Subject: Six-rotor delivery drone for medicine runs

We supply medicines to rural clinics where roads are slow and there is often no clear place to land. We need a six-rotor drone that carries a parcel, hovers over the drop point and lowers the parcel on a line. We would take 40 a year. This is a mid-priced working tool, and we expect to repair it ourselves.

The payload is 2.5 kg of goods, including a carton of 250 × 200 × 130 mm. It must lower the parcel from a 12 m hover within 40 s. The parcel must let go by itself on the ground, with nobody there to touch it. If electrical power fails, the parcel must stay attached.

A round trip is 10 km on one charge, loaded on the way out and empty on the way back.

One person carries the drone, so with batteries and an empty parcel it may weigh 6.5 kg at most. It travels assembled in our van, which leaves 1.45 m in any horizontal direction.

It takes off from and lands on flat, hard pads with the parcel aboard, and must survive a firm landing of 2.5 g fully loaded. It flies on dry days, often in full sun.

Before anyone reaches under it, one hand movement must make the rotors and the winch dead, without dropping the parcel. A damaged arm must be replaceable with hand tools, without soldering.

Please tell us plainly where a target is not proven.

**Design reasoning**

**What 2.5 kg on a line asks for**

I budget 4.95 kg for the aircraft with its empty parcel, but the parts are estimated at 5.6 kg, of which the parcel is 0.44 kg. I size for the heavier figure: 5.6 + 2.5 = 8.1 kg, or 79.5 N.

- Hover: 79.5 / 6 = 13.2 N per rotor.
- Line: (2.5 + 0.44) × 9.81 = 29 N.
- Parcel at a 2.5 g landing: 2.5 × 29 = 72 N.
- Feet: designed for 55 N each, so four carry 220 N, or 2.8 g.

**The choices that shape the aircraft**

| Choice | Taken | Alternative, and why it loses |
|---|---|---|
| Propeller | 381 mm, motors at 450 mm radius | 432 mm needs about 12 % less hover power, but with the same tip gap it spans 1,434 mm, 16 mm inside the van's limit |
| Release | hook that opens when the line goes slack | A powered gripper needs a battery and a radio link at the line's end; cutting the line leaves it behind at each delivery |
| Holding in flight | sprung pin in the dock | The winch brake alone slips at 0.96 / 0.0163 = 59 N, below the 72 N landing load |
| Spool | 10 mm wide, deep flanges | One 30 mm wide swings the line 21° to the eye 39 mm below and needs a level wind; this one swings it 7° |

The line must hang on the centre of gravity, so the winch and dock take the hub's centre. The two packs hang on rails fore and aft, 110 mm out. The parcel docks between four legs.

**Lift and battery**

Each propeller sweeps 0.114 m². Ideal hover power is 13.2 × √(13.2 / (2 × 1.2 × 0.114)) = 92 W per rotor. Six at about 60 % overall efficiency draw some 900 W, or 40 A at 22.2 V.

At an estimated 5,000 rpm, hover takes about 0.25 N m per motor, against 0.35 rated and 0.47 peak. Thrust follows torque, so the peak is about 25 N per rotor, or 1.9 times the loaded weight. A thrust stand must confirm this. The motors drive the propellers directly, each on two ball bearings.

Two 4.4 Ah packs hold 195 Wh. With 80 % used, 900 W outbound and about 520 W empty, they last 13 minutes. At 15 m/s that is about 12 km, less the time spent hovering.

**Arms that come off**

Each arm is a 22 × 20 mm carbon tube, 376 mm long. Aluminium of the same size would add about 29 g per arm. Two split clamps hold it between the hub plates.

Bending is worst at the outer clamp's edge, 92 mm from the centre. A 55 N foot load at 431 mm gives 18.6 N m on a section modulus of 331 mm³, or 56 MPa. Peak thrust gives 27 MPa.

A spring pin in an open notch sets the tube's length and roll. With the dome and deck off, four slack nuts and one plug free an arm.

**Winding without a snarl**

The full coil is 32 mm across, so 29 N on a 16.3 mm radius takes 0.47 N m. The gearmotor gives 0.7 rated and 1.1 peak, and its output bearing is rated for 140 N. At 400 rpm, 15 m of line takes about 190 turns, or 29 s.

A shroud runs 0.15 mm from the spool's rims, a quarter of the line's thickness, so slack turns cannot pass. The 450 N line is tied to the spool by a thread that parts at 80 N, so a snagged line can be run right out and lost.

**Letting go on the ground, but not in the dock**

The parcel hangs by a mushroom stud on the toe of a pivoting jaw. The pivot lies beyond the stud's axis, so the load draws the toe in. At touchdown the hook sinks 2.5 mm and a light spring swings the toe 18° clear.

That same slack could occur in the dock if the ground pushed the parcel up. A sprung collar therefore presses the docked jaw shut. The lock pin shoots without current and enters the hook's groove by 1.8 mm. Two soft pads steady the parcel; squeezing them by 1.6 mm takes about 6 N, and the winch has about 14 N to spare.

**Making 40 a year**

Nothing here justifies injection tooling. Flat metal is laser-cut, and awkward brackets are printed.

| Pieces | Material | Process |
|---|---|---|
| Hub plates, 1.5 mm | aluminium 6061-T6 | laser, anodised; metal takes press nuts |
| Deck, trays | phenolic laminate | routed |
| Clamp halves, rail hangers, motor mounts, caps | aluminium 6061-T6 | milled, anodised |
| Leg plates, 2 mm | aluminium 7075-T6 | laser, then two 3° bends on generous radii |
| Spool, shroud, hook, spacers | aluminium 6061-T6 | turned; slots milled |
| Rails | aluminium 6061-T6 | sawn tube |
| Propeller caps; springs | aluminium 6061-T6; stainless 304 | laser; coiled wire |
| Pods, brackets, socket holders, GPS stand, lugs, catches | ASA | printed, for sunlight |
| Winch housing, cover, dock | PETG | printed |
| Collar; stud; jaw | acetal; stainless 303; stainless 304 | turned; turned; laser |
| Dome; parcel caps | ASA; ABS | thermoformed |
| Parcel sleeve; ribs | ABS | hot-bent sheet; laser |
| Handle, backing plate | aluminium 5052-H32 | laser; handle bent |
| Feet; pads | EPDM; foam | moulded; laser |
| Power and winch boards | FR4 | etched and placed |

Motors, controllers, propellers, packs, tubes, gearmotor, solenoid, sensors, avionics and connectors are bought.

**Heavy current and one red loop**

Six motors at 20 A and the winch at 3 A make a 123 A peak. The packs can give 2 × 4.4 × 25 = 220 A. All drive current passes through one 8 AWG plug-in loop with a 150 A fuse. Pulling it stops the rotors and winch, closes the brake and lets the lock pin spring home; the avionics stay alive.

Supply and signal leads run inside the tubes, past nylon bushes at the cut ends. Rubber grommets line the openings for the arming and winch leads.

**Building and opening it**

The power board goes on the bottom plate first, with its heavy leads already soldered. The top plate and clamps follow, then arms, legs, winch, dock, rails and deck. The winch cover goes on after the line is threaded and the board is plugged in. Packs and propellers come late, the arming loop last.

For loading, the parcel slides under the standing aircraft with 3 mm between stud and hook, and is lifted until it clicks. Its corners reach 201 mm from the centre and could cover the camera and the range sensor, some 196 mm out, so none may point at them.

**Check against the brief**

| Target | Verdict |
|---|---|
| 2.5 kg payload | Met on hover and winch torque; thrust to be tested |
| Carton 250 × 200 × 130 mm | Met; the ribs leave 152 mm of height and 204 mm of flat width, and the caps 288 mm of length |
| 12 m within 40 s | Met; 15 m in about 29 s |
| Releases itself | To be tested, also with a slanting line |
| Holds without power | Met when docked, by the pin. On the line the brake holds, but if all power fails the aircraft falls, the line slackens and the hook can open: missed there. A damper must hold the jaw shut for longer than a 12 m fall, √(2 × 12 / 9.81) = 1.6 s; on the ground the winch must keep the line slack for as long, which lengthens each drop. The damper's room in the 18 mm hook has to be worked out |
| 10 km round trip | To be tested; about 12 km estimated, so wind, long hovering and the weight of the parts still to be added eat the margin |
| 6.5 kg | Met by estimate, 5.6 kg without the parts still to be added; over my own 4.95 kg budget |
| 1.45 m | Met, 1,281 mm over the propellers |
| Landing at 2.5 g | Tubes hold by the working: 102 MPa even if two feet take all 199 N, against several hundred for roll-wrapped carbon; legs, dock and parcel to be drop-tested |
| Pads with parcel aboard | 10 mm clear on flat ground with centred goods; to be tested with goods off centre, which tilt the parcel on its soft pads. How far arms, feet and pads give at 2.5 g has to be worked out; beyond 10 mm, the legs must grow or the pads be firmer |
| Dry days, full sun | To be tested for heat in the PETG parts, for ageing of the ABS parcel and for what camera and range sensor see from 12 m |
| One movement to make safe | Missed; one pull cuts all drives, but the loop hangs under the hub, inside the ring of propellers, so the rotors must first be stopped by radio. A pull handle outside and below that ring must draw the loop out; its linkage has to be worked out, within the 1,450 − 1,281 = 169 mm that the van leaves |
| Arm change without soldering | Met; four nuts and one plug free the arm, and its leg is screwed on |
| Your own repairs | Met for arms, winch, packs and propellers, held by screws, straps and plugs; a new power board needs soldering |
| Mid price | Not costed; parts and labour at 40 a year have to be priced before release |

Besides the arming loop's place, three matters stay open. A hook that opens on slack also lets go on a roof or branch, so the drop point must be clear; whether each clinic can keep one clear and marked is still a question to you. A laser range sensor on the tail tray looks down past the docked parcel. Alone it would take a roof for the ground, so each drop point needs a printed mark on the ground, and the controller keeps the lock pin in until the camera has found it. It then stores the height, before the parcel hangs in the beam. Camera and sensor have to be tested from 12 m in full sun. If no mark is found, the parcel flies home: 10 km loaded takes 900 × 667 / 3,600 = 167 Wh, more than the 156 Wh that 80 % of the packs gives, and at the full 6.5 kg about 194 Wh, nearly all they hold. Before release this needs larger packs within the 6.5 kg, or a landing pad nearer the clinic, which I have to ask you about. If the line slackens higher up, the winch must lift the parcel again before the damped jaw opens. The low parcel rules out rough ground. The parallel packs must be plugged in at equal charge. Unequal ones could overheat, so the power board must join them through switches that close only at matching voltage; their heat at 62 A each has to be worked out.

**Open points**

- The model that follows has none of these yet: handle, damper, pack switches.
- All three hold up its release, as do larger packs unless a landing pad nearer the clinic replaces them; together they must stay within the 0.9 kg left below 6.5 kg. All of it would raise hover power, which goes with weight to the power 1.5, to about 1,050 W outbound and 650 W empty; 80 % of the present packs' 195 Wh would then last 11 minutes, or 9.9 km.

design.py (build123d, millimetres) builds the pieces and their assembly, and ends with product, the parts list, where each made piece names the folder of its shop programs. Its other words: bodies: what moves as one, the first standing still; joins: how the copies of a body hold; joints: a tree, each at 0 in the pose drawn; after: joints that move first; holds_by: the pair that keeps a setting, or hand, or load; stops: copies that meet at the end of a range; couples: gears, screws, belts and cables; followers: pushed along until they touch; springs: their two ends; cables: drawn only; order: each copy with the way it comes from, and how far; show: about six seconds of the product at work; stands: false if it is held, hung or bolted down; comes_out: pulls right out; carries: the load of its use; yearly: how many are made in a year; spec: the ratings, loads, sizes and flows of such a product; turn: leaves its place by turning; drives: what moves each axis; tools: tool points with their payload; balances: it walks, flies, swims or balances. Part 1 of 3:

FILE: design.py
"""Six-rotor delivery drone with a parcel winch.

Sizes of the aircraft count from the hub's centre, in the plane of the arm tubes. The nose is toward -x.
"""

import functools
import math

from build123d import *


# Layout
ARM_ANGLES = (30, 90, 150, 210, 270, 330)
LEG_ANGLES = (30, 210, 150, 330)  # the bright pair, then the black pair
BLUE_ANGLES = (150, 210)  # the nose arms
BLADE_ANGLES = (165, 10, 20, 15, 5, 100)
MOTOR_R = 450
PARCEL_DROP = 788  # from the arms down to the parcel's top
PARCEL_TURN = 39
M3_CLEAR, M25_CLEAR, TAPPING_PILOT = 3.2, 2.7, 2.3
CLINCH_HOLE = 4.2  # for M3 press nuts and standoffs
DOWEL_GRIP = 0.02  # a dowel's hole is reamed so much under

# Arm tubes and their clamps
TUBE_D, TUBE_WALL, TUBE_FROM, TUBE_TO = 22, 1, 44, 420
CLAMP_W, CLAMP_H, CLAMP_T, CLAMP_PITCH = 36, 13, 8, 29
SLIT = 1  # between two halves, for the screws to draw shut
ROOT_CLAMPS = (52, 88)
PIN_D, PIN_L, PIN_HOLE, PIN_GRIP = 3, 4, 3.1, 0.04  # spring pins set the length and roll of each tube, motor mount and leg

# Hub
HUB_T = 1.5
PLATE_T = 2
HUB_FACE = CLAMP_H + HUB_T
LOBE_R, LOBE_W, VALLEY_R, VALLEY_W = 100, 42, 88, 40
HUB_OPENING_D = 80  # a finger reaches every plug of the power board through it
HUB_WINDOW_R, HUB_WINDOW_D = 75, 14
LOBE_WINDOW = (20, 24)  # in the top plate, between an arm's two clamps
DECK_SPACER_R = 60
WINCH_EAR_PITCH = (54, 84)
LEAD_WINDOW, WINCH_WINDOW_Y, GROMMET_WALL = (30, 16), -23, 1.5  # for the arming socket's and the winch's leads

# Power board
POWER_FLATS, POWER_T, POWER_PITCH, STANDOFF_L = 80, 2, (26, 45), 8
POWER_Z = STANDOFF_L - HUB_FACE
ARM_SOCKET_R, ARM_SOCKET_PITCH, ARM_PLUG_R, ARM_PLUG_T = 16.5, 3.5, 40, 5  # MR30, one to an arm: its pins, and the back of its plug
HEAVY_R, HEAVY_ACROSS, HEAVY_HOLE = 36, 5.5, 4.4  # the two pads of each pack and of the arming socket
PACK_PAD_ANGLES = (240, 300)
PACK_LEAD_Z, ARMING_LEAD_Z = 9, -25  # the heavy leads turn to their pads from these heights, on a radius of three diameters
WINCH_PADS, AVIONICS_PLUG = (0, -8), (-36, 4)

# Motor mount, its cap and the pod under it; x counts from the motor's axis
MOUNT_D, MOUNT_T, MOUNT_W = 54, 4, 32
SADDLE_FROM, SADDLE_TO, RIB_TO = -62, -30, -24
MOUNT_WINDOW = (-31, -20, 23)  # from, to, width: the leads come down here
MOUNT_SCREWS, MOUNT_SCREW_Y, CAP_SEAT, CAP_EDGE = (-57, -35), 13.5, 7, 3
MOUNT_VENT_R, MOUNT_VENT_D, MOUNT_BORE = 19, 9, 10
MOUNT_TOP, MOUNT_PIN_X = -SLIT / 2, sum(MOUNT_SCREWS) / 2
POD_TAIL, POD_FLOOR, POD_WALL, POD_FLANGE = -98, -34, 1.6, 3
POD_NOSE_TOP = ((RIB_TO + 0.3, 17), (-12, 22), (9, 22), (24, 9))
POD_NOSE_FLOOR = ((RIB_TO + 0.3, 16), (-12, 16), (-2, 13), (3, 8))
POD_WINDOW = (-67, -35, 18)
POD_SEAM_X, POD_SEAM_W, POD_SEAM_DEPTH = -28, 1, 0.4
ESC_FROM, ESC_TO, ESC_W, ESC_H = -90, -32, 18, 8
PHASE_Z = -14  # where the motor's leads enter the pod

# Motor and propeller
MOTOR_D, MOTOR_H, MOTOR_PCD, MOTOR_SHAFT_D = 45, 28, 25, 4
PROP_D, PROP_PITCH, PROP_HUB_D, PROP_HUB_H, PROP_SCREWS, PROP_CAP_T = 381, 127, 22, 6, 12, 2
BLADE = ((8, 14, 5), (22, 17, 4), (45, 29, 3), (75, 36, 2.6), (115, 32, 2.2), (155, 23, 1.6), (180, 15, 1.2), (PROP_D / 2, 7, 0.8))  # radius, chord, thickness

# Legs; x counts outward from the middle between the two clamps
LEG_R, LEG_CLAMPS, LEG_T = 320, 38, 2
LEG_KNEE_IN, LEG_KNEE_OUT, SHIN, ANKLE, ANKLE_R = (-23, -85), (26, -76), (81, -265), (111, -341), 10.5
LEG_WINDOWS = (
    ((-16, -17), (12, -77), (-16, -75)),
    ((-4, -19), (18, -19), (18, -67)),
    ((-12, -84), (23, -87), (52, -173), (11, -131)),
    ((20, -149), (60, -190), (85, -258), (73, -258)),
    ((80, -272), (90, -272), (108, -324), (104, -324)),
    ((-15, 12.5), (0, 7.5), (15, 12.5)),
    ((-15, -12), (15, -12), (0, -7)),
)
LEG_BEND_AT, LEG_BEND, LEG_BEND_R = -97, 3, 8  # the two plates close in toward the foot
SPACER_D, SPACER_L = 6, 10
LEG_SLOPE = (CLAMP_H - SPACER_L / 2) / math.sin(math.radians(LEG_BEND))
FOOT_D, FOOT_EDGE = 30, 4

# Rails, trays, packs and camera
RAIL_D, RAIL_WALL, RAIL_L, RAIL_Y = 10, 1, 280, 70
HANGER_D, HANGER_T, HANGER_STEM, HANGER_W, HANGER_BORE = 18, 8, 18.5, 9, 10.1
HUB_HANGER_X, TRAY_HANGERS = 72, 48
RAIL_Z = -HUB_FACE - HANGER_STEM
TRAY_X, TRAY_W, TRAY_L = 110, 62, 154
TRAY_TOP = RAIL_Z - HANGER_STEM
PACK_L, PACK_W, PACK_H = 146, 62, 36
PAD_T, STRAP_Y, STRAP_W, STRAP_T = 6, 35, 20, 1
PACK_TOP = TRAY_TOP - PLATE_T - PAD_T
CAMERA_AT, CAMERA_SIZE, CAMERA_SCREWS = (-187, -23), (44, 59, 23), 30
CAMERA_FOOT = ((-133, -15), (-133, -2))
BRACKET_FLOOR = 2.4
RANGE_AT, RANGE_SIZE, RANGE_WINDOW = (-193, -37), (30, 30, 22), (26, 14)  # in its bracket, which is turned about on to the tail tray
SOCKET_X, SOCKET_Y, SOCKET_L, PLUG_L, XT60 = 22, -72, 26, 12, (8, 16)
GRIP_X, GRIP_L, GRIP_DEPTH = 37, 6, 0.6  # the XT60's grip groove, by which its holder keeps it
HOLDER_L, HOLDER_WALL, HOLDER_SCREWS, HOLDER_SCREW_Y = 15, 2, 9, 10
ARMING_Y, ARMING_H, ARMING_COLLAR_H = -91, 20, 13
QS8_NOSE, QS8_BODY, QS8_COLLAR = (9, 21, 10), (12, 24), (14, 26)
ARMING_WALL, ARMING_EAR_T, ARMING_SCREWS, ARMING_SCREW_Y = 2, 4, 26, -78
PRINT_PLAY = 0.2

WINCH_W, WINCH_L, WINCH_FLOOR, WINCH_WALL, EAR_T = 42, 90, -76, 2, 4
COVER_SCREW_Y, COVER_SCREW_ZS, BOSS_D = 41, (-25, -72), 7
SPOOL_Y, SPOOL_Z = 18, -37
SPOOL_CORE_D, SPOOL_D, SPOOL_W, SPOOL_FLANGE, SPOOL_END, SPOOL_SCREW_X = 16, 41, 10, 1.5, 13.5, 10  # narrow and deep, so that it needs no level wind
LINE_D, LINE_L, COIL_D = 0.6, 15000, 32  # 17 m are wound, of which 15 are paid out; wound loosely they would reach 37
ANCHOR_D, ANCHOR_R, ANCHOR_ANGLES = 1.5, 9.5, (-15, 15)  # the line is tied through both by a thread that parts at 80 N, so a snagged line can be run right out
SHROUD_D, SHROUD_GAP, SHROUD_T, SHROUD_RIM, SHROUD_PCD, SHROUD_SCREWS = 44, 0.15, 2.5, 7, 34.5, (90, 210, 330)  # the gap is a quarter of the line
LINE_SLOT, LINE_SLOT_ANGLE = (20, 11), 220  # the line runs clear of its edge, from the bare core to the loosest coil
SHAFT_D, SHAFT_BORE, SHAFT_L, SHAFT_FLAT, FLAT_FROM = 6, 6.03, 25, 2.5, 15
GEAR_FACE_X, GEARMOTOR_D, GEARMOTOR_PILOT, GEARMOTOR_SCREWS = -12, 26, 10, 19
GEAR_END, MOTOR_END, BRAKE_END, GEARMOTOR_L = 24, 69, 85, 94  # from the gear's face; the encoder comes last
WINCH_BOARD_W, WINCH_BOARD_H, WINCH_BOARD_T, WINCH_BOARD_AT = 37, 47, 1.6, (-15, -24, -41)
WINCH_BOARD_HOLES = ((-14.5, 19.5), (14.5, -19.5))
WINCH_PLUGS = {"supply": (2, -19), "motor": (-3, 19), "encoder": (2.5, 12), "lock": (8, 19), "home": (13, 12)}  # on the board
WINCH_PORT, WINCH_PORT_SIZE = (-34, -70), (16, 8)  # y and z of the cables' way out

# Dock
DOCK_FLANGE_T, DOCK_WALL, DOCK_PAD_T = 4, 1.6, 10
LOCK_DROP = 0.6  # the hook sinks so far from home on to the lock pin
DOCK_SQUEEZE = 1 + LOCK_DROP  # of the pads by the parcel at home. Soft open-cell polyurethane, 0.008 MPa (2 kPa at 25 %): 6 N
DOCK_TOP = WINCH_FLOOR - DOCK_FLANGE_T
DOCK_LEG = ((DOCK_TOP, 21, 33, 45), (-108, 27, 33, 50), (-159, 51, 36, 58))  # z, half width, y inside, y outside
DOCK_SCREWS = (18, 46)
GUIDE_D, GUIDE_W, GUIDE_END, GUIDE_BORE, GUIDE_MOUTH = 20, 30, -108, 10.8, 4.5
SKIRT_D, SKIRT_BORE, SKIRT_END = 32, 27.5, -132
COLLAR_D, COLLAR_BORE, COLLAR_MOUTH, COLLAR_L, COLLAR_SEAT, COLLAR_SEAT_D = 27, 18.8, 1, 15, 5, 24  # it presses the docked hook's jaw shut
COLLAR_Z, COLLAR_LIFT, COLLAR_PIN_Z, COLLAR_PIN_D, COLLAR_PIN_L, COLLAR_PIN_HOLE = -131, 7, 2.5, 2, 6, 1.95
COLLAR_SPRING = {"wire": 1.2, "outer": 23.5, "active_coils": 3, "free_length": 22, "fitted_length": GUIDE_END - COLLAR_Z - COLLAR_SEAT}  # 3.5 N on the docked jaw
LOCK_PIN_D, LOCK_HOLE, LOCK_STROKE, LOCK_CLEAR = 3, 4, 2.5, 0.3
HOME_Z, HOME_D, HOME_HOLE, HOME_L, HOME_SCREW_X, HOME_SCREW_L = -89, 6.5, 6.6, 30, -10, 8
LOCK_INSERT_D, LOCK_INSERT_L, HOME_INSERT_D, HOME_INSERT_L = 8, 6.8, 4, 6  # heat-set: M6 for the solenoid, M3 for the sensor's set screw
GUIDE_FACE = (GUIDE_W - GUIDE_BORE) / 2 - LOCK_CLEAR  # how far the sensor and the withdrawn pin reach in
EYE_D, EYE_H = 6, 4
LINE_OUT = PARCEL_DROP + DOCK_LEG[-1][0] - DOCK_PAD_T + DOCK_SQUEEZE

# Hook
HOOK_D, HOOK_L, HOOK_SHOULDER, NOSE_D, NOSE_FROM, NOSE_TIP_D = 18, 58, 33, 10, 55, 4
BELL_D, BELL_H, BELL_EDGE, BELL_MOUTH_D = 26, 12, 1.5, 12  # it shrouds the jaw, and lifts off the stud at 30 degrees; the flare is short, so the bore keeps a tilted stud on the toe
HOOK_GROOVE_D, HOOK_GROOVE = 6, (41.5, 46)
HOOK_BORE, HOOK_BORE_L, KNOT_D, KNOT_TO, HOOK_EYE_D, BEAD_D = 9.4, 10, 5.5, 34, 2.5, 5
HOOK_SLOT_W, HOOK_SLOT_TO, PIVOT_X, PIVOT_Z, PIVOT_D, PIVOT_L = 3.4, 17.5, -2, 14, 3, 16
JAW_T, JAW_OPEN, JAW_TOE, JAW_SPRING_X, JAW_SPRING_HOLE = 3, 18, 4, -5.6, 3
JAW_SPRING = {"wire": 0.25, "outer": 2.8, "active_coils": 14, "free_length": 15, "fitted_length": 10}  # 3 N mm to open; the empty parcel shuts it with 24
SLACK, LIFT_OFF = 2.5, 60  # the hook sinks so far when the parcel touches down, and is then drawn off the stud
STUD_D, STUD_NECK_D, STUD_HEAD_H, STUD_RIM, STUD_FOOT_D, STUD_THREAD, STUD_HOLE, TOMMY_D = 9, 4, 3, 0.6, 7, 8, 4.3, 1.5

# Parcel
PARCEL_L, PARCEL_H, PARCEL_TOP_W, PARCEL_RIDGE_W, PARCEL_R = 290, 176, 242, 294, 13  # the sleeve; the caps lap over it
PARCEL_WALL, PARCEL_CAP_L, PARCEL_LAP, PARCEL_CAP_DRAFT = 1, 24, 8, 3
FLAP_STEP, FLAP_UNDER_ROOF, FLAP_OVER_FLOOR, TAB_W = 0.6, 16, 22, 66  # each end's flap and its tab are formed in the cap
FLOOR_CATCH_W, ROOF_CATCH_W, CATCH_T, CATCH_BARB, CATCH_SLOT = 62, 30, 1.2, 0.8, (-6, -1)  # the slot counts from the cap's rim
HANDLE_H, HANDLE_SPAN, HANDLE_L, HANDLE_W, HANDLE_T, HANDLE_SCREWS = 22.5, 36, 68, 20, 1.5, (56, 10)
BACKING, SLEEVE_HOLE = (70, 82), 3.4
RIB_T, RIB_DEPTH, RIB_Y = 2, 11, BACKING[1] / 2 + 0.5  # two hoops carry the goods to the backing plate

HOOK_HOME = HANDLE_H + SLACK + LINE_OUT - PARCEL_DROP  # the mouth of the docked hook
LOCK_Z = HOOK_HOME + HOOK_GROOVE[1] - LOCK_DROP - LOCK_PIN_D / 2

# Deck and dome
DECK_Z = HUB_FACE + SPACER_L
DECK_TOP = DECK_Z + PLATE_T
DOME_WALL, DOME_EDGE_R, DOME_CROWN, DOME_LEAN = 1.1, 5, 79, 25
DOME_SIDES = ((0, DOME_LEAN, 127), (45, DOME_LEAN, 119), (90, 33, 96), (132, DOME_LEAN, 93), (180, DOME_LEAN, 104))  # facing, lean, distance at the rim
DOME_ROOFS = ((0, 24, (111, 0, 60)), (45, 24, (106, 40, 60)), (90, 23, (50, 73, 60)), (105, 22, (30, 73, 60)), (180, 15, (-72, 0, 51)))  # facing, slope, a point
LUG_SIDES, LUG_W, LUG_H, LUG_DEPTH, LUG_SCREW_Z, LUG_FEET = ((1, 8), (3, 0)), 24, 14, 17, 8, (-11, 8)  # side and shift along it
CONTROLLER_X, CONTROLLER_SIZE, DAMPER_PITCH, DAMPER_H = -13, (81, 50, 16), (60, 32), 6
DECK_OPENING = (40, 0, 20)
GPS_AT, GPS_D, GPS_STAND_H, GPS_SCREWS = (68, 42), 44, 17, 20
RADIO_AT, RECEIVER_AT, REGULATOR_AT = (60, -43), (84, -10), (-5, -58)
ANTENNA_XS, ANTENNA_Y, ANTENNA_Z, ANTENNA_SCREWS, ANTENNA_SCREW_Y = (37, 56), -93, 17, (46.5, 66), -83
ANTENNA_WAY, WHIP_HOLE, COAX_Y = (-0.27, -0.77, 0.58), 3, -68
TIE_AT, TIE_TAIL_AT, TIE_TAIL_R = 48, -5, 14
ANTENNA_WALL, ANTENNA_BASE, KNUCKLE = 2.5, 3, 13  # the antenna's base and knuckle count from the bracket's face
SMA_D, SMA_HOLE, SMA_THREAD, SMA_FLATS, SMA_HEX_T, SMA_TAIL = 6.35, 6.5, 11, 8, 2, 10  # SMA bulkhead jack, 1/4-36

HUB_HEIGHT = PARCEL_DROP + PARCEL_H + PARCEL_WALL + PARCEL_LAP * math.tan(math.radians(PARCEL_CAP_DRAFT)) + FLAP_STEP
UP = (Align.CENTER, Align.CENTER, Align.MIN)
DOWN = (Align.CENTER, Align.CENTER, Align.MAX)


def polar(r, angle, across=0):
    """x and y of a point r along that direction and so far to its left."""
    c, s = math.cos(math.radians(angle)), math.sin(math.radians(angle))
    return (r * c - across * s, r * s + across * c)


def grid(x, y):
    """The four corners of a rectangle about the origin."""
    return [(i * x / 2, j * y / 2) for i in (-1, 1) for j in (-1, 1)]


def both_sides(half):
    """An outline from its half on the +y side."""
    return [*((x, -y) for x, y in half), *half[::-1]]


def block(x, y, z, mode=Mode.ADD):
    """Adds or cuts a box between two values of each coordinate."""
    with Locations((sum(x) / 2, sum(y) / 2, sum(z) / 2)):
        Box(abs(x[1] - x[0]), abs(y[1] - y[0]), abs(z[1] - z[0]), mode=mode)


def rod(d, start, end, mode=Mode.ADD):
    """Adds or cuts a cylinder between two points."""
    way = Vector(end) - Vector(start)
    with Locations(Plane(origin=start, z_dir=way)):
        Cylinder(d / 2, way.length, align=UP, mode=mode)


def drilled(d, at, way, depth):
    """Cuts a blind hole with a drill's point of 118 degrees."""
    with Locations(Plane(origin=at, z_dir=way)):
        Cylinder(d / 2, depth, align=UP, mode=Mode.SUBTRACT)
    with Locations(Plane(origin=Vector(at) + Vector(way).normalized() * depth, z_dir=way)):
        Cone(d / 2, 0, 0.3 * d, align=UP, mode=Mode.SUBTRACT)


def rounded_polygon(points, radius):
    with BuildSketch() as shape:
        Polygon(*points, align=None)
        fillet(shape.vertices(), radius)
    return shape.sketch if shape.sketch.faces()[0].normal_at().Z > 0 else Sketch([-shape.sketch.faces()[0]])


def flat(profile, thickness):
    """A plate from its profile, standing on z = 0."""
    with BuildPart() as plate:
        extrude(profile, amount=thickness, dir=(0, 0, 1))
    return plate.part


def turned(profile):
    """A round piece from its half section (radius, z)."""
    with BuildPart() as piece:
        with BuildSketch(Plane.XZ):
            Polygon(*profile, align=None)
        revolve(axis=Axis.Z)
    return piece.part


def soft_box(length, width, height, radius):
    """A cased unit with rounded edges, standing on z = 0."""
    with BuildPart() as case:
        Box(length, width, height, align=UP)
        fillet(case.edges(), radius)
    return case.part


# ---------------------------------------------------------------- hub

CLAMP_BOLTS = [polar(r, a, side * CLAMP_PITCH / 2) for a in ARM_ANGLES for r in ROOT_CLAMPS for side in (-1, 1)]
DECK_SPACERS = [polar(DECK_SPACER_R, a + 30) for a in ARM_ANGLES]
HUB_HANGERS = grid(2 * HUB_HANGER_X, 2 * RAIL_Y)
WINCH_EARS, POWER_HOLES = grid(*WINCH_EAR_PITCH), grid(*POWER_PITCH)
LEAD_WINDOWS = ((HEAVY_R, 0), (0, WINCH_WINDOW_Y))
HOLDER_HOLES = [(side * HOLDER_SCREWS / 2, HOLDER_SCREW_Y) for side in (-1, 1)]
HOLDER_BOLTS = [(side * GRIP_X + x, SOCKET_Y + y) for side in (-1, 1) for x, y in HOLDER_HOLES]
ARMING_HOLES = [(side * ARMING_SCREWS / 2, ARMING_SCREW_Y) for side in (-1, 1)]


def hub_outline():
    corners = []
    for a in ARM_ANGLES:
        corners += [polar(LOBE_R, a, -LOBE_W / 2), polar(LOBE_R, a, LOBE_W / 2), polar(VALLEY_R, a + 30, -VALLEY_W / 2), polar(VALLEY_R, a + 30, VALLEY_W / 2)]
    return corners


def top_plate_profile():
    with BuildSketch() as plate:
        add(rounded_polygon(hub_outline(), 4))
        Circle(HUB_OPENING_D / 2, mode=Mode.SUBTRACT)
        with PolarLocations(HUB_WINDOW_R, 6):
            SlotOverall(2 * HUB_WINDOW_D + 4, HUB_WINDOW_D, rotation=90, mode=Mode.SUBTRACT)
        with PolarLocations(sum(ROOT_CLAMPS) / 2, 6, start_angle=ARM_ANGLES[0]):
            RectangleRounded(*LOBE_WINDOW, 5, mode=Mode.SUBTRACT)
        with Locations(*CLAMP_BOLTS):
            Circle(M3_CLEAR / 2, mode=Mode.SUBTRACT)
        with Locations(*DECK_SPACERS):
            Circle(CLINCH_HOLE / 2, mode=Mode.SUBTRACT)
    return plate.sketch


def make_top_plate():
    return flat(top_plate_profile(), HUB_T)


def bottom_plate_profile():
    corners = []
    for x, y in hub_outline():  # four corners grow into ears for the rail hangers
        if math.dist((abs(x), abs(y)), (HUB_HANGER_X, RAIL_Y)) < 8:
            ear = [(math.copysign(HUB_HANGER_X + dx, x), math.copysign(RAIL_Y + dy, y)) for dx, dy in ((7, -7), (7, 7), (-6, 7))]
            corners += ear if x * y > 0 else ear[::-1]
        else:
            corners.append((x, y))
    with BuildSketch() as plate:
        add(rounded_polygon(corners, 4))
        with Locations(*CLAMP_BOLTS, *HUB_HANGERS, *HOLDER_BOLTS):
            Circle(M3_CLEAR / 2, mode=Mode.SUBTRACT)
        with Locations(*WINCH_EARS, *POWER_HOLES, *ARMING_HOLES):
            Circle(CLINCH_HOLE / 2, mode=Mode.SUBTRACT)
        with Locations(*[polar(HUB_WINDOW_R - 2, a) for a in (0, 60, 120, 180)]):
            Circle(HUB_WINDOW_D / 2 + 2, mode=Mode.SUBTRACT)
        with Locations(*LEAD_WINDOWS):
            SlotOverall(*LEAD_WINDOW, rotation=90, mode=Mode.SUBTRACT)
    return plate.sketch


def make_bottom_plate():
    return flat(bottom_plate_profile(), HUB_T)


def make_grommet():
    length, width = LEAD_WINDOW
    with BuildPart() as grommet:
        for z, height, grow in ((-1, 1, 1.5), (0, HUB_T, 0), (HUB_T, 1, 1.5)):
            with BuildSketch(Plane.XY.offset(z)):
                SlotOverall(length + 2 * grow, width + 2 * grow, rotation=90)
                SlotOverall(length - 2 * GROMMET_WALL, width - 2 * GROMMET_WALL, rotation=90, mode=Mode.SUBTRACT)
            extrude(amount=height)
    return grommet.part


def half_clamp_profile(width, corner):
    """Half of a split clamp round an arm tube."""
    with BuildSketch() as half:
        with Locations((0, (CLAMP_H + SLIT / 2) / 2)):
            Rectangle(width, CLAMP_H - SLIT / 2)
        fillet(half.vertices().group_by(Axis.Y)[-1], corner)
        Circle(TUBE_D / 2, mode=Mode.SUBTRACT)
    return half.sketch


def make_clamp_half():
    with BuildPart() as clamp:
        extrude(Plane.YZ * half_clamp_profile(CLAMP_W, 1), amount=CLAMP_T / 2, both=True)
        with Locations((0, 0, CLAMP_H)), GridLocations(0, CLAMP_PITCH, 1, 2):
            Hole(M3_CLEAR / 2)
        with Locations((0, 0, CLAMP_H)):  # for a spring pin, in one half of each arm and each leg
            Hole(PIN_D / 2)
    return clamp.part


def heavy_pads(angle):
    """Plus and minus of a pack's leads; at 0, the two of the arming socket."""
    plus = 1 if angle == PACK_PAD_ANGLES[1] else -1
    return [polar(HEAVY_R, angle, side * HEAVY_ACROSS) for side in (plus, -plus)]


def power_board_profile():
    with BuildSketch() as board:
        RegularPolygon(POWER_FLATS / 2, 6, major_radius=False)
        chamfer(board.vertices(), 1.5)
        with Locations(*POWER_HOLES):
            Circle(M3_CLEAR / 2, mode=Mode.SUBTRACT)
        with Locations(*[pad for a in (0, *PACK_PAD_ANGLES) for pad in heavy_pads(a)]):
            Circle(HEAVY_HOLE / 2, mode=Mode.SUBTRACT)
    return board.sketch


def make_power_board():
    return flat(power_board_profile(), POWER_T)


def make_spacer():
    r, bore = SPACER_D / 2, M3_CLEAR / 2
    return turned([(bore, 0), (r - 0.3, 0), (r, 0.3), (r, SPACER_L - 0.3), (r - 0.3, SPACER_L), (bore, SPACER_L)])


# ---------------------------------------------------------------- arms

MOUNT_HOLES = [(x, side * MOUNT_SCREW_Y) for x in MOUNT_SCREWS for side in (-1, 1)]
MOTOR_HOLES = [polar(MOTOR_PCD / 2, a) for a in (45, 135, 225, 315)]
MOUNT_VENTS = [polar(MOUNT_VENT_R, a) for a in (0, 90, 270)]


def make_arm_tube():
    """Along z, with -x up. The notch and the two holes are cut in one jig, so every arm fits every place."""
    inner, outer, length = TUBE_D / 2 - TUBE_WALL, TUBE_D / 2, TUBE_TO - TUBE_FROM
    root, leg, mount = (r - TUBE_FROM for r in (ROOT_CLAMPS[0], LEG_R + LEG_CLAMPS / 2, MOTOR_R + MOUNT_PIN_X))
    with BuildPart() as tube:
        add(turned([(inner, 0), (outer, 0), (outer, length), (inner, length)]))
        block((-TUBE_D, 0), (-PIN_HOLE / 2, PIN_HOLE / 2), (0, root), Mode.SUBTRACT)
        for z, (x, y) in ((root, (-TUBE_D, 0)), (leg, (0, TUBE_D)), (mount, (TUBE_D, 0))):
            rod(PIN_HOLE, (0, 0, z), (x, y, z), Mode.SUBTRACT)
    return tube.part


def make_tube_bush():
    """Keeps the leads off the carbon's cut edge; its gap lets the root's pin by."""
    r = TUBE_D / 2 - TUBE_WALL
    with BuildPart() as bush:
        add(turned([(r - 0.3, -1), (r + 0.8, -1), (r + 0.8, 0), (r - 0.05, 0), (r - 0.05, 4.5), (r - 0.4, 5), (r - 0.8, 5), (r - 0.8, -0.5)]))
        block((-TUBE_D, 0), (-2, 2), (-1, 5), Mode.SUBTRACT)
    return bush.part


def mount_outline():
    with BuildSketch() as outline:
        Circle(MOUNT_D / 2)
        with Locations((SADDLE_FROM / 2, 0)):
            Rectangle(-SADDLE_FROM, MOUNT_W)
        fillet([v for v in outline.vertices() if SADDLE_FROM < v.X < 0], 4)
        fillet(outline.vertices().group_by(Axis.X)[0], 1)
    return outline.sketch


def mount_window():
    start, end, width = MOUNT_WINDOW
    with BuildSketch() as window:
        with Locations(((start + end) / 2, 0)):
            RectangleRounded(end - start, width, 3.5)
    return window.sketch


def make_motor_mount():
    with BuildPart() as mount:
        extrude(Pos(0, 0, -CLAMP_H) * mount_outline(), amount=CLAMP_H + MOUNT_TOP)
        block((RIB_TO, MOUNT_D), (-MOUNT_D, MOUNT_D), (-CLAMP_H, MOUNT_TOP - MOUNT_T), Mode.SUBTRACT)
        rod(TUBE_D, (SADDLE_FROM, 0, 0), (MOUNT_WINDOW[0] + 4, 0, 0), Mode.SUBTRACT)
        extrude(mount_window(), amount=-CLAMP_H, mode=Mode.SUBTRACT)
        Hole(MOUNT_BORE / 2)
        with Locations(*MOUNT_VENTS):
            Hole(MOUNT_VENT_D / 2)
        with Locations(*MOTOR_HOLES):  # motor base: four M3 on a 25 mm circle
            Hole(M3_CLEAR / 2)
        with Locations(*MOUNT_HOLES):  # M2.5, for the cap from above and the pod from below
            Hole(2.5 / 2)
        with Locations((MOUNT_PIN_X, 0)):
            Hole(PIN_D / 2)
    return mount.part


def cap_notches():
    """The four corners in which the cap's screw heads sit."""
    with BuildSketch() as notches:
        with Locations(*[(x + math.copysign(5, x - sum(MOUNT_SCREWS) / 2), y + math.copysign(5, y)) for x, y in MOUNT_HOLES]):
            RectangleRounded(15.5, 15.5, 2.5)
    return notches.sketch


def make_mount_cap():
    with BuildPart() as cap:
        extrude(Plane.YZ.offset(SADDLE_FROM) * half_clamp_profile(MOUNT_W, CAP_EDGE), amount=SADDLE_TO - SADDLE_FROM, dir=(1, 0, 0))
        extrude(Pos(0, 0, CAP_SEAT) * cap_notches(), amount=CLAMP_H, mode=Mode.SUBTRACT)
        with Locations(*MOUNT_HOLES):
            Hole(M25_CLEAR / 2)
    return cap.part


def pod_nose(wall):
    """The pod's nose under the motor, or with a wall the room in it."""
    sections = []
    for half, z in ((POD_NOSE_FLOOR, POD_FLOOR), (POD_NOSE_TOP, MOUNT_TOP - MOUNT_T)):
        corners = [(x - 1.3 * wall * (x > -10), y - wall) for x, y in half]
        sections.append(Wire.make_polygon([(x, y, z) for x, y in both_sides(corners)]))
    return Solid.make_loft(sections, ruled=True)


def make_pod():
    half, inside = MOUNT_W / 2, POD_FLOOR + POD_WALL
    with BuildPart() as pod:
        with BuildSketch(Plane.XY.offset(POD_FLOOR)):
            Polygon(*both_sides([(POD_TAIL, half - 5), (POD_TAIL + 8, half - 1), (SADDLE_FROM - 4, half - 1), (SADDLE_FROM, half), (RIB_TO + 0.3, half)]), align=None)
        extrude(amount=-CLAMP_H - POD_FLOOR, dir=(0, 0, 1))
        add(pod_nose(0))
        add(pod_nose(POD_WALL).split(Plane.XY.offset(inside)), mode=Mode.SUBTRACT)
        with BuildSketch(Plane.XY.offset(inside)):
            room = half - 1 - POD_WALL
            Polygon(*both_sides([(POD_TAIL + POD_WALL, room - 3.5), (POD_TAIL + 8.5, room), (RIB_TO + 2, room)]), align=None)
            with Locations(*MOUNT_HOLES):
                Rectangle(8, 8, mode=Mode.SUBTRACT)
        extrude(amount=-CLAMP_H - inside, dir=(0, 0, 1), mode=Mode.SUBTRACT)
        with BuildSketch(Plane.XY.offset(POD_FLOOR)):  # flutes for the screws
            with Locations(*[(x, y + math.copysign(2, y)) for x, y in MOUNT_HOLES]):
                SlotCenterToCenter(4, 5.4, rotation=90)
        extrude(amount=-CLAMP_H - POD_FLANGE - POD_FLOOR, mode=Mode.SUBTRACT)
        with Locations(*MOUNT_HOLES):
            Hole(M25_CLEAR / 2)
        block(POD_WINDOW[:2], (-POD_WINDOW[2] / 2, POD_WINDOW[2] / 2), (POD_FLOOR, inside), Mode.SUBTRACT)
        block((-5.5, 5.5), (10, half + 10), (PHASE_Z - 3, 0), Mode.SUBTRACT)  # the motor's leads
        with Locations((POD_SEAM_X, 0, POD_FLOOR)), GridLocations(0, MOUNT_W, 1, 2):
            Box(POD_SEAM_W, 2 * POD_SEAM_DEPTH, -CLAMP_H - POD_FLOOR, align=UP, mode=Mode.SUBTRACT)
    return pod.part


def make_speed_controller():
    floor = POD_FLOOR + POD_WALL
    with BuildPart() as unit:
        block((ESC_FROM, ESC_TO), (-ESC_W / 2, ESC_W / 2), (floor, floor + ESC_H))
        fillet(unit.edges().filter_by(Axis.X).group_by(Axis.Z)[-1], 2)
        block((POD_WINDOW[0] + 0.5, POD_WINDOW[1] - 0.5), (-8.5, 8.5), (POD_FLOOR, floor))  # heat sink
        for y in (-5, 0, 5):
            block(POD_WINDOW[:2], (y - 0.7, y + 0.7), (POD_FLOOR, POD_FLOOR + 1), Mode.SUBTRACT)
    return unit.part


def make_motor_base():
    r = MOTOR_D / 2
    with BuildPart() as base:
        add(turned([(4.5, 0), (r - 3, 0), (r - 0.5, 3), (r - 0.5, 7), (r - 2, 7), (r - 2, 5), (6.5, 5), (6.5, 20), (4.5, 20), (4.5, 16), (3.5, 16), (3.5, 6), (4.5, 6)]))
        with Locations((0, 0, 3.5)), PolarLocations(r - 2, 8, start_angle=22.5):  # vents
            Box(8, 6, 3, mode=Mode.SUBTRACT)
        with Locations(*MOTOR_HOLES):
            Cylinder(1.5, 5, align=UP, mode=Mode.SUBTRACT)
    return base.part


def make_motor_stator():
    with BuildPart() as stator:  # twelve wound teeth
        with BuildSketch(Plane.XY.offset(10)):
            Circle(18.5)
            Circle(17.3, mode=Mode.SUBTRACT)
            with PolarLocations(18, 12, start_angle=15):
                Rectangle(3, 1.8, mode=Mode.SUBTRACT)
            with PolarLocations(13, 12):
                Rectangle(9.5, 2.6)
            Circle(9.5)
            Circle(6.5, mode=Mode.SUBTRACT)
        extrude(amount=10)
        with Locations((0, 0, 15)), PolarLocations(13.6, 12):
            Box(6.4, 5, 13)
    return stator.part


def make_motor_ring():
    r = MOTOR_D / 2
    with BuildPart() as ring:
        add(turned([(r - 1.5, 8), (r, 8), (r, 22), (r - 1.5, 22)]))
        with Locations((0, 0, 15)), PolarLocations(r - 2.4, 14):  # magnets
            Box(2.4, 6.5, 10)
    return ring.part


def make_motor_bell():
    r, shaft = MOTOR_D / 2, MOTOR_SHAFT_D / 2
    with BuildPart() as bell:
        add(turned([(0, 0.5), (2.8, 0.5), (2.8, 2), (shaft, 2), (shaft, 20), (2.8, 20), (2.8, 22.5), (10, 22.5), (12, 24), (r - 1.5, 23), (r - 1.5, 22), (r, 22), (r, 24), (r - 2, 25.5),
                    (11, 26.5), (10, MOTOR_H), (shaft, MOTOR_H), (shaft, MOTOR_H + 4), (0, MOTOR_H + 4)]))
        with Locations((0, 0, 22)), PolarLocations(16, 6):  # vents
            Cylinder(3.5, 6, align=UP, mode=Mode.SUBTRACT)
        with Locations((0, 0, MOTOR_H)), GridLocations(PROP_SCREWS, 0, 2, 1):
            Cylinder(1.5, 5.5, align=DOWN, mode=Mode.SUBTRACT)
    return bell.part


def make_motor_bearing():
    return turned([(MOTOR_SHAFT_D / 2 + 0.02, 0), (4.5, 0), (4.5, 4), (MOTOR_SHAFT_D / 2 + 0.02, 4)])  # 684


def blade_section(radius, chord, thickness, hand):
    """A cambered section, set at the angle that the pitch asks for; toward the hub it lies flat."""
    angle = math.atan(PROP_PITCH / (2 * math.pi * radius)) * min(1, (radius - BLADE[0][0]) / 40)
    shape = [(0.4, 0), (0.33, 0.42), (0.1, 0.62), (-0.25, 0.45), (-0.6, 0), (-0.25, -0.2), (0.1, -0.38), (0.33, -0.3)]
    points = [Vector(radius, hand * (u * chord * math.cos(angle) - v * thickness * math.sin(angle)), PROP_HUB_H / 2 - 0.5 + u * chord * math.sin(angle) + v * thickness * math.cos(angle)) for u, v in shape]
    return Wire([Edge.make_spline(points[:5], parameters=[0, 1, 2.5, 4.5, 6.5]), Edge.make_spline([*points[4:], points[0]], parameters=[0, 2, 4, 5.5, 6.5])])


def propeller(hand):
    blade = Solid.make_loft([blade_section(*row, hand) for row in BLADE])
    with BuildPart() as prop:
        Cylinder(PROP_HUB_D / 2 + 1, PROP_HUB_H, align=UP)
        add([blade, blade.rotate(Axis.Z, 180)])
        Hole(MOTOR_SHAFT_D / 2 + 0.02)  # propeller seat: 4 mm pilot, two M3 at 12 mm
        with GridLocations(PROP_SCREWS, 0, 2, 1):
            Hole(M3_CLEAR / 2)
    return prop.part


def make_propeller_ccw():
    return propeller(1)


def make_propeller_cw():
    return propeller(-1)


def propeller_cap_profile():
    with BuildSketch() as cap:
        Circle(PROP_HUB_D / 2)
        with GridLocations(PROP_SCREWS, 0, 2, 1):
            Circle(M3_CLEAR / 2, mode=Mode.SUBTRACT)
    return cap.sketch


def make_propeller_cap():
    return flat(propeller_cap_profile(), PROP_CAP_T)


# ---------------------------------------------------------------- legs

LEG_BOLTS = grid(LEG_CLAMPS, CLAMP_PITCH)


@functools.cache
def leg_profile():
    edge, top = LEG_CLAMPS / 2 + 5, CLAMP_PITCH / 2 + 5
    x, z = ANKLE
    with BuildSketch() as leg:
        add(rounded_polygon([(-edge, top), (-edge, -20), LEG_KNEE_IN, (x - 7, z - 3), (x + 8, z + 3), LEG_KNEE_OUT, (edge, -20), (edge, top), (edge - 9, top), (edge - 13, top - 3), (13 - edge, top - 3), (9 - edge, top)], 4))
        with Locations(ANKLE):
            Circle(ANKLE_R)
        for window in LEG_WINDOWS:
            add(rounded_polygon(window, 1), mode=Mode.SUBTRACT)
        for side in (-1, 1):  # keyholes between the clamp screws
            with Locations((side * 15, 0)):
                Circle(4, mode=Mode.SUBTRACT)
            with Locations((side * 8, 0)):
                SlotOverall(11, 3.5, mode=Mode.SUBTRACT)
        with Locations(*LEG_BOLTS, SHIN, ANKLE):
            Circle(M3_CLEAR / 2, mode=Mode.SUBTRACT)
    return leg.sketch


def make_leg_plate_left():
    low = LEG_BEND_AT - LEG_SLOPE * math.cos(math.radians(LEG_BEND))
    shift = LEG_T * math.tan(math.radians(LEG_BEND / 2))
    top, foot = CLAMP_H, SPACER_L / 2
    with BuildPart() as plate:
        with BuildSketch(Plane.YZ) as edge_view:
            Polygon((top, 30), (top, LEG_BEND_AT), (foot, low), (foot, -360), (foot + LEG_T, -360), (foot + LEG_T, low - shift), (top + LEG_T, LEG_BEND_AT - shift), (top + LEG_T, 30), align=None)
            for y, radius in ((top, LEG_BEND_R), (top + LEG_T, LEG_BEND_R + LEG_T), (foot, LEG_BEND_R + LEG_T), (foot + LEG_T, LEG_BEND_R)):
                fillet([v for v in edge_view.vertices() if abs(v.X - y) < 1e-6 and low - 1 < v.Y < LEG_BEND_AT + 1], radius)
        extrude(amount=150, both=True)
        extrude(Plane.XZ * leg_profile(), amount=30, both=True, mode=Mode.INTERSECT)
    return plate.part


def make_leg_plate_right():
    return mirror(make_leg_plate_left(), Plane.XZ)


def make_foot():
    with BuildPart() as foot:
        Cylinder(FOOT_D / 2, SPACER_L)
        fillet(foot.edges().filter_by(GeomType.CIRCLE), FOOT_EDGE)
        Hole(SPACER_D / 2)
    return foot.part


# ---------------------------------------------------------------- rails, packs and camera

TRAY_HOLES = grid(TRAY_HANGERS, 2 * RAIL_Y)


def make_rail():
    return turned([(RAIL_D / 2 - RAIL_WALL, -RAIL_L / 2), (RAIL_D / 2, -RAIL_L / 2), (RAIL_D / 2, RAIL_L / 2), (RAIL_D / 2 - RAIL_WALL, RAIL_L / 2)])


def hanger_outline():
    with BuildSketch() as outline:
        Circle(HANGER_D / 2)
        with Locations((0, HANGER_STEM / 2)):
            Rectangle(HANGER_W, HANGER_STEM)
        fillet([v for v in outline.vertices() if 0 < v.Y < HANGER_STEM - 1], 4)
    return outline.sketch


def make_rail_hanger():
    with BuildPart() as hanger:
        extrude(Plane.YZ * hanger_outline(), amount=HANGER_T / 2, both=True)
        rod(HANGER_BORE, (-HANGER_T, 0, 0), (HANGER_T, 0, 0), Mode.SUBTRACT)
        rod(3, (0, 0, 0), (0, HANGER_D, 0), Mode.SUBTRACT)  # M3 set screw
        rod(3, (0, 0, HANGER_STEM), (0, 0, 0), Mode.SUBTRACT)  # M3
    return hanger.part


def tray_profile():
    with BuildSketch() as tray:
        RectangleRounded(TRAY_W, TRAY_L, 5)
        RectangleRounded(30, 34, 5, mode=Mode.SUBTRACT)
        with GridLocations(0, 2 * RAIL_Y - 16, 1, 2):
            RectangleRounded(30, 14, 5, mode=Mode.SUBTRACT)
        with Locations(*TRAY_HOLES, *[(x + TRAY_X, y) for x, y in CAMERA_FOOT]):
            Circle(M3_CLEAR / 2, mode=Mode.SUBTRACT)
    return tray.sketch


def make_tray():
    return flat(tray_profile(), PLATE_T)


def pack_pad_profile():
    return rounded_polygon(both_sides([(3 - PACK_W / 2, 14), (PACK_W / 2 - 3, 14)]), 3)


def make_pack_pad():
    return flat(pack_pad_profile(), PAD_T)


def make_pack():
    return soft_box(PACK_W, PACK_L, PACK_H, 4)


def make_strap():
    height = PACK_H + PAD_T + PLATE_T
    with BuildPart() as strap:
        with BuildSketch(Plane.XZ):
            for grow, mode in ((STRAP_T, Mode.ADD), (0, Mode.SUBTRACT)):
                x, low, high = PACK_W / 2 + grow, -grow, height + grow
                with BuildSketch(mode=Mode.PRIVATE) as loop:
                    Polygon((-x, low), (x, low), (x, high), (-x, high), align=None)
                    fillet(loop.vertices().group_by(Axis.Y)[0], 4 + grow)
                    if grow:
                        fillet(loop.vertices().group_by(Axis.Y)[-1], grow)
                add(loop.sketch, mode=mode)
        extrude(amount=STRAP_W / 2, both=True)
    return strap.part


def make_balance_plug():
    with BuildPart() as plug:
        Box(18, 6, 6)
        block((-7, 7), (-3, -1), (-1.5, 1.5), Mode.SUBTRACT)
    return plug.part


def make_pack_socket():
    """XT60, about its grip groove; a sleeve covers its solder cups."""
    (width, height), back = XT60, SOCKET_X - GRIP_X
    with BuildPart() as socket:
        block((back, back + SOCKET_L), (-width / 2, width / 2), (0, height))
        fillet(socket.edges().filter_by(Axis.X), 2)
        block((back + SOCKET_L - 7, back + SOCKET_L), (-3, 3), (2, 14), Mode.SUBTRACT)
        with GridLocations(0, width, 1, 2):
            Box(GRIP_L, 2 * GRIP_DEPTH, height, align=UP, mode=Mode.SUBTRACT)
    return socket.part


def make_socket_holder():
    """A saddle over the pack socket, with a rib in each grip groove."""
    half, top = XT60[0] / 2 + PRINT_PLAY, XT60[1] + PRINT_PLAY
    with BuildPart() as holder:
        block((-HOLDER_L / 2, HOLDER_L / 2), (-half - HOLDER_WALL, HOLDER_SCREW_Y + BOSS_D / 2), (0, top + HOLDER_WALL))
        fillet(holder.edges().filter_by(Axis.Z), 1)
        block((-HOLDER_L, HOLDER_L), (-half, half), (0, top), Mode.SUBTRACT)
        with GridLocations(0, 2 * half, 1, 2):
            Box(GRIP_L - 2 * PRINT_PLAY, 2 * GRIP_DEPTH, top, align=UP)
        with Locations(*HOLDER_HOLES):
            Cylinder(TAPPING_PILOT / 2, 10, align=UP, mode=Mode.SUBTRACT)
    return holder.part


def make_pack_plug():
    with BuildPart() as plug:  # XT60
        block((0, PLUG_L), (-4, 4), (0.2, 15.8))
        fillet(plug.edges().filter_by(Axis.X), 2)
        block((-7, 0), (-3, 3), (2, 14))
    return plug.part


def make_arming_socket():
    with BuildPart() as socket:  # QS8; its leads leave the collar sideways
        Box(*QS8_COLLAR, ARMING_COLLAR_H, align=DOWN)
        Box(*QS8_BODY, ARMING_H, align=DOWN)
        fillet(socket.edges().filter_by(Axis.Z), 1)
        with Locations((0, 0, -ARMING_H)):
            Box(*QS8_NOSE, align=UP, mode=Mode.SUBTRACT)
    return socket.part


def make_arming_bracket():
    """The socket's collar lies on its ledge, under the hub plate."""
    pocket, throat = ([size + 2 * PRINT_PLAY for size in section] for section in (QS8_COLLAR, QS8_BODY))
    ears, reach = ARMING_SCREW_Y - ARMING_Y, ARMING_SCREWS / 2 + 4
    with BuildPart() as bracket:
        Box(*[size + 2 * ARMING_WALL for size in pocket], ARMING_H - 2, align=DOWN)
        block((-reach, reach), (ears - 4, ears + 6), (-ARMING_EAR_T, 0))
        fillet([e for e in bracket.edges().filter_by(Axis.Z) if e.center().Y < 0 or abs(e.center().X) > reach - 1], 2)
        Box(*pocket, ARMING_COLLAR_H, align=DOWN, mode=Mode.SUBTRACT)
        Box(*throat, ARMING_H, align=DOWN, mode=Mode.SUBTRACT)
        block((-6.5, 6.5), (0, ears + 6), (-ARMING_COLLAR_H, 0), Mode.SUBTRACT)  # the leads
        with Locations(*[(x, ears) for x, _ in ARMING_HOLES]):
            Hole(3.4 / 2)
    return bracket.part


def make_arming_loop():
    """The shunt plug: a loop of heavy lead with the sleeved main fuse in it."""
    corners = ((9, 0, -5), (66, 0, -32), (61, 0, -60), (-10, 0, -38), (-6, 0, -8))
    way = (Vector(corners[1]) - Vector(corners[0])).normalized()
    with BuildPart() as loop:
        Box(*QS8_NOSE, align=UP)
        block((-6, 13), (-QS8_BODY[1] / 2, QS8_BODY[1] / 2), (-9, 0))
        with BuildLine():
            FilletPolyline(*corners, (2, 0, -5), radius=8)
        with BuildSketch(Plane(origin=corners[0], z_dir=way)):
            Circle(2.9)
        sweep()
        with Locations(Plane(origin=Vector(corners[0]) + way * 6, z_dir=way)):
            add(turned([(0, 0), (3.5, 0), (6, 8), (6, 38), (3.5, 47), (0, 47)]))
        with Locations(Plane(origin=(Vector(corners[2]) + Vector(corners[3])) / 2, x_dir=Vector(corners[2]) - Vector(corners[3]), z_dir=(0, 1, 0))):
            Box(18, 10, 8)
    return loop.part


def bracket_shell():
    """The camera's and the range sensor's brackets share it."""
    x, y = CAMERA_AT
    back, near, far, floor = -TRAY_X - TRAY_W / 2 - 3, y - 32, y + 32, BRACKET_FLOOR
    with BuildPart() as bracket:
        block((x - 24, back), (near, far), (0, 18))
        fillet(bracket.edges().filter_by(Axis.Z), 4)
        block((x - 22.4, back - 5), (near + 1.6, far - 1.6), (floor, 18), Mode.SUBTRACT)
        block((back - 1, CAMERA_FOOT[0][0] + 6), (CAMERA_FOOT[0][1] - 5, CAMERA_FOOT[1][1] + 5), (0, 9))
        for hole in CAMERA_FOOT:
            rod(TAPPING_PILOT, (*hole, 0), (*hole, 9), Mode.SUBTRACT)
    return bracket.part


def make_camera_bracket():
    x, y = CAMERA_AT
    with BuildPart() as bracket:
        add(bracket_shell())
        with Locations(CAMERA_AT), GridLocations(0, CAMERA_SCREWS, 1, 2):
            Hole(3.4 / 2)
        with Locations((x + 12, y)):  # the camera's lead
            Hole(5)
    return bracket.part


def make_range_bracket():
    with BuildPart() as bracket:
        add(bracket_shell())
        with Locations(RANGE_AT):  # the beam's way down
            Box(*RANGE_WINDOW, 3 * BRACKET_FLOOR, mode=Mode.SUBTRACT)
    return bracket.part


def make_range_sensor():
    with BuildPart() as sensor:
        add(soft_box(*RANGE_SIZE, 2))
        with GridLocations(14, 0, 2, 1):  # its two lenses look down
            Cylinder(5, 2, align=UP, mode=Mode.SUBTRACT)
    return sensor.part


def make_camera():
    with BuildPart() as camera:
        Box(*CAMERA_SIZE, align=DOWN)
        fillet(camera.edges(), 3)
        with Locations((-6, -10, -CAMERA_SIZE[2])):
            Box(26, 26, 3, align=DOWN)
            Cylinder(10, 6, align=DOWN)
        with BuildSketch(Plane.XZ.offset(CAMERA_SIZE[1] / 2)), Locations((-2, -CAMERA_SIZE[2] / 2)):  # the frame round its side door
            RectangleRounded(32, 16, 3)
            RectangleRounded(28, 12, 1.5, mode=Mode.SUBTRACT)
        extrude(amount=1)
        with GridLocations(0, CAMERA_SCREWS, 1, 2):
            Cylinder(1.5, 7, align=DOWN, mode=Mode.SUBTRACT)
    return camera.part


# ---------------------------------------------------------------- winch and dock

DOCK_HOLES = grid(*DOCK_SCREWS)
COVER_X = WINCH_W / 2 - WINCH_WALL
COVER_HOLES = [(side * COVER_SCREW_Y, z) for side in (-1, 1) for z in COVER_SCREW_ZS]
SHROUD_HOLES = [polar(SHROUD_PCD / 2, a) for a in SHROUD_SCREWS]
GEARMOTOR_HOLES = [(side * GEARMOTOR_SCREWS / 2, 0) for side in (-1, 1)]
ANCHOR_HOLES = [polar(ANCHOR_R, a) for a in ANCHOR_ANGLES]

def make_winch_housing():
    """Open at the top, under the hub's bottom plate, and toward +x, where the cover gives way to the spool and the board's sockets."""
    x, y, top, wall = WINCH_W / 2, WINCH_L / 2, -HUB_FACE, WINCH_WALL
    floor, (board_x, board_y, board_z) = WINCH_FLOOR + wall, WINCH_BOARD_AT
    with BuildPart() as housing:
        block((-x, COVER_X), (-y, y), (WINCH_FLOOR, top))
        fillet(housing.edges().filter_by(Axis.Z).group_by(Axis.X)[0], 3)
        block((wall - x, x), (wall - y, y - wall), (floor, top), Mode.SUBTRACT)
        for hole_y, z in COVER_HOLES:
            rod(BOSS_D, (COVER_X - 10, hole_y, z), (COVER_X, hole_y, z))
            block((COVER_X - 10, COVER_X), (hole_y - BOSS_D / 2, hole_y + BOSS_D / 2), (z, top if z > SPOOL_Z else floor))
            rod(TAPPING_PILOT, (COVER_X - 9, hole_y, z), (COVER_X, hole_y, z), Mode.SUBTRACT)
        for ear_x, ear_y in WINCH_EARS:
            rod(10, (ear_x, ear_y, top), (ear_x, ear_y, top - EAR_T))
            block((ear_x, math.copysign(COVER_X, ear_x)), (ear_y - 5, ear_y + 5), (top - EAR_T, top))
            rod(3.4, (ear_x, ear_y, top), (ear_x, ear_y, top - EAR_T), Mode.SUBTRACT)
        rod(SHROUD_D - 2, (-x, SPOOL_Y, SPOOL_Z), (GEAR_FACE_X, SPOOL_Y, SPOOL_Z))  # the shroud's seat, and its ribs
        with Locations(((GEAR_FACE_X - x) / 2, SPOOL_Y, floor)), GridLocations(0, SHROUD_D - 10, 1, 2):
            Box(GEAR_FACE_X + x, wall, SPOOL_Z - floor, align=UP)
        block((-x, GEAR_FACE_X), (SPOOL_Y, y - wall), (SPOOL_Z - wall, SPOOL_Z + wall))
        rod(GEARMOTOR_D + 2 * PRINT_PLAY, (-x, SPOOL_Y, SPOOL_Z), (GEAR_FACE_X, SPOOL_Y, SPOOL_Z), Mode.SUBTRACT)
        for u, v in SHROUD_HOLES:
            rod(TAPPING_PILOT, (1 - x, SPOOL_Y + u, SPOOL_Z + v), (GEAR_FACE_X, SPOOL_Y + u, SPOOL_Z + v), Mode.SUBTRACT)
        for u, v in grid(*[2 * abs(c) for c in WINCH_BOARD_HOLES[0]]):  # four posts under the board, two with screws
            rod(6, (-x, board_y + u, board_z + v), (board_x, board_y + u, board_z + v))
        for u, v in WINCH_BOARD_HOLES:
            rod(TAPPING_PILOT, (-x, board_y + u, board_z + v), (board_x, board_y + u, board_z + v), Mode.SUBTRACT)
        for hole in DOCK_HOLES:
            rod(BOSS_D, (*hole, floor), (*hole, floor + 8))
            rod(TAPPING_PILOT, (*hole, WINCH_FLOOR), (*hole, floor + 8), Mode.SUBTRACT)
        rod(6, (0, 0, WINCH_FLOOR), (0, 0, floor), Mode.SUBTRACT)  # the line
        with BuildSketch(Plane.YZ.offset(-x)), Locations(WINCH_PORT):  # the cables' way out
            SlotOverall(*WINCH_PORT_SIZE)
        extrude(amount=wall, mode=Mode.SUBTRACT)
    return housing.part


def make_winch_cover():
    y, top, under_ear, ear = WINCH_L / 2, -HUB_FACE - PRINT_PLAY, -HUB_FACE - EAR_T - 2, WINCH_EAR_PITCH[1] / 2 - 5 - PRINT_PLAY
    with BuildPart() as cover:
        with BuildSketch():
            Polygon((-y, WINCH_FLOOR), (y, WINCH_FLOOR), (y, under_ear), (ear, under_ear), (ear, top), (-ear, top), (-ear, under_ear), (-y, under_ear), align=None)
            with Locations(*COVER_HOLES):
                Circle(3.4 / 2, mode=Mode.SUBTRACT)
        extrude(amount=WINCH_WALL)
    return cover.part


def shroud_section():
    """Half a section, from the pilot's bore round the inside to the rim."""
    pilot, bore, floor = GEARMOTOR_PILOT / 2 + 0.02, SPOOL_D / 2 + SHROUD_GAP, GEAR_FACE_X + SHROUD_T
    return [(pilot, GEAR_FACE_X), (pilot, floor), (bore, floor), (bore, SHROUD_RIM - 0.4), (bore + 0.4, SHROUD_RIM), (SHROUD_D / 2, SHROUD_RIM), (SHROUD_D / 2, GEAR_FACE_X)]


def make_spool_shroud():
    """It carries the gearmotor on its pilot, and stands so close round the spool's flanges that slack turns cannot pass them."""
    with BuildPart() as shroud:
        add(turned(shroud_section()))
        with Locations(*GEARMOTOR_HOLES, *SHROUD_HOLES):
            Cylinder(M3_CLEAR / 2, -GEAR_FACE_X, align=DOWN, mode=Mode.SUBTRACT)
        with BuildSketch(Plane.YZ.rotated((0, 0, LINE_SLOT_ANGLE))):
            SlotOverall(*LINE_SLOT)
        extrude(amount=SHROUD_D, mode=Mode.SUBTRACT)
    return shroud.part


def make_spool():
    bore, core, rim, inside, outside = SHAFT_BORE / 2, SPOOL_CORE_D / 2, SPOOL_D / 2, SPOOL_W / 2, SPOOL_W / 2 + SPOOL_FLANGE
    with BuildPart() as spool:
        add(turned([(bore, 0.3 - outside), (bore + 0.3, -outside), (rim, -outside), (rim, -inside), (core, -inside), (core, inside), (rim, inside), (rim, outside), (core, outside),
                    (core, SPOOL_END - 0.5), (core - 0.5, SPOOL_END), (bore, SPOOL_END)]))
        rod(4, (0, 0, SPOOL_SCREW_X), (0, core, SPOOL_SCREW_X), Mode.SUBTRACT)  # M4 set screw, on the shaft's flat
        for hole in ANCHOR_HOLES:
            rod(ANCHOR_D, (*hole, inside), (*hole, outside), Mode.SUBTRACT)
    return spool.part


def make_line_coil():
    return turned([(SPOOL_CORE_D / 2, -SPOOL_W / 2), (COIL_D / 2, -SPOOL_W / 2), (COIL_D / 2, SPOOL_W / 2), (SPOOL_CORE_D / 2, SPOOL_W / 2)])


def make_gearmotor():
    r, pilot, bore = GEARMOTOR_D / 2, GEARMOTOR_PILOT / 2, SHAFT_D / 2 + 0.03
    joints = [point for z in (MOTOR_END, GEAR_END) for point in ((r, -z - 0.5), (r - 0.5, -z), (r, 0.5 - z))]
    with BuildPart() as motor:  # encoder, brake, motor, gear
        add(turned([(0, -GEARMOTOR_L), (r - 2, -GEARMOTOR_L), (r - 1, 1 - GEARMOTOR_L), (r - 1, -BRAKE_END), (r, -BRAKE_END), *joints, (r, 0), (pilot, 0), (pilot, 2), (bore, 2), (bore, -10), (0, -10)]))
        with Locations(*GEARMOTOR_HOLES):
            Cylinder(1.5, 7, align=DOWN, mode=Mode.SUBTRACT)
    return motor.part


def make_gearmotor_shaft():
    with BuildPart() as shaft:
        rod(SHAFT_D, (0, 0, -10), (0, 0, SHAFT_L))
        block((-3, 3), (SHAFT_FLAT, 3), (FLAT_FROM, SHAFT_L), Mode.SUBTRACT)
    return shaft.part


def winch_board_profile():
    with BuildSketch() as board:
        Rectangle(WINCH_BOARD_W, WINCH_BOARD_H)
        chamfer(board.vertices(), 1)
        with Locations(*WINCH_BOARD_HOLES):
            Circle(M3_CLEAR / 2, mode=Mode.SUBTRACT)
    return board.sketch


def make_winch_board():
    return flat(winch_board_profile(), WINCH_BOARD_T)


def dock_leg(wall):
    """One flared leg, or with a wall the hollow on its inner side."""
    with BuildPart() as leg:
        with BuildSketch(Plane.XZ):
            Polygon(*[(half - wall, z) for z, half, _, _ in DOCK_LEG[::-1]], *[(wall - half, z) for z, half, _, _ in DOCK_LEG], align=None)
        extrude(amount=60, dir=(0, 1, 0))
        with BuildSketch(Plane.YZ):
            Polygon(*[(outer - wall, z) for z, _, _, outer in DOCK_LEG[::-1]], *[(inner - wall, z) for z, _, inner, _ in DOCK_LEG], align=None)
        extrude(amount=60, both=True, mode=Mode.INTERSECT)
        split(bisect_by=Plane.XY.offset(DOCK_LEG[-1][0] + 1.5 * wall))
    return leg.part
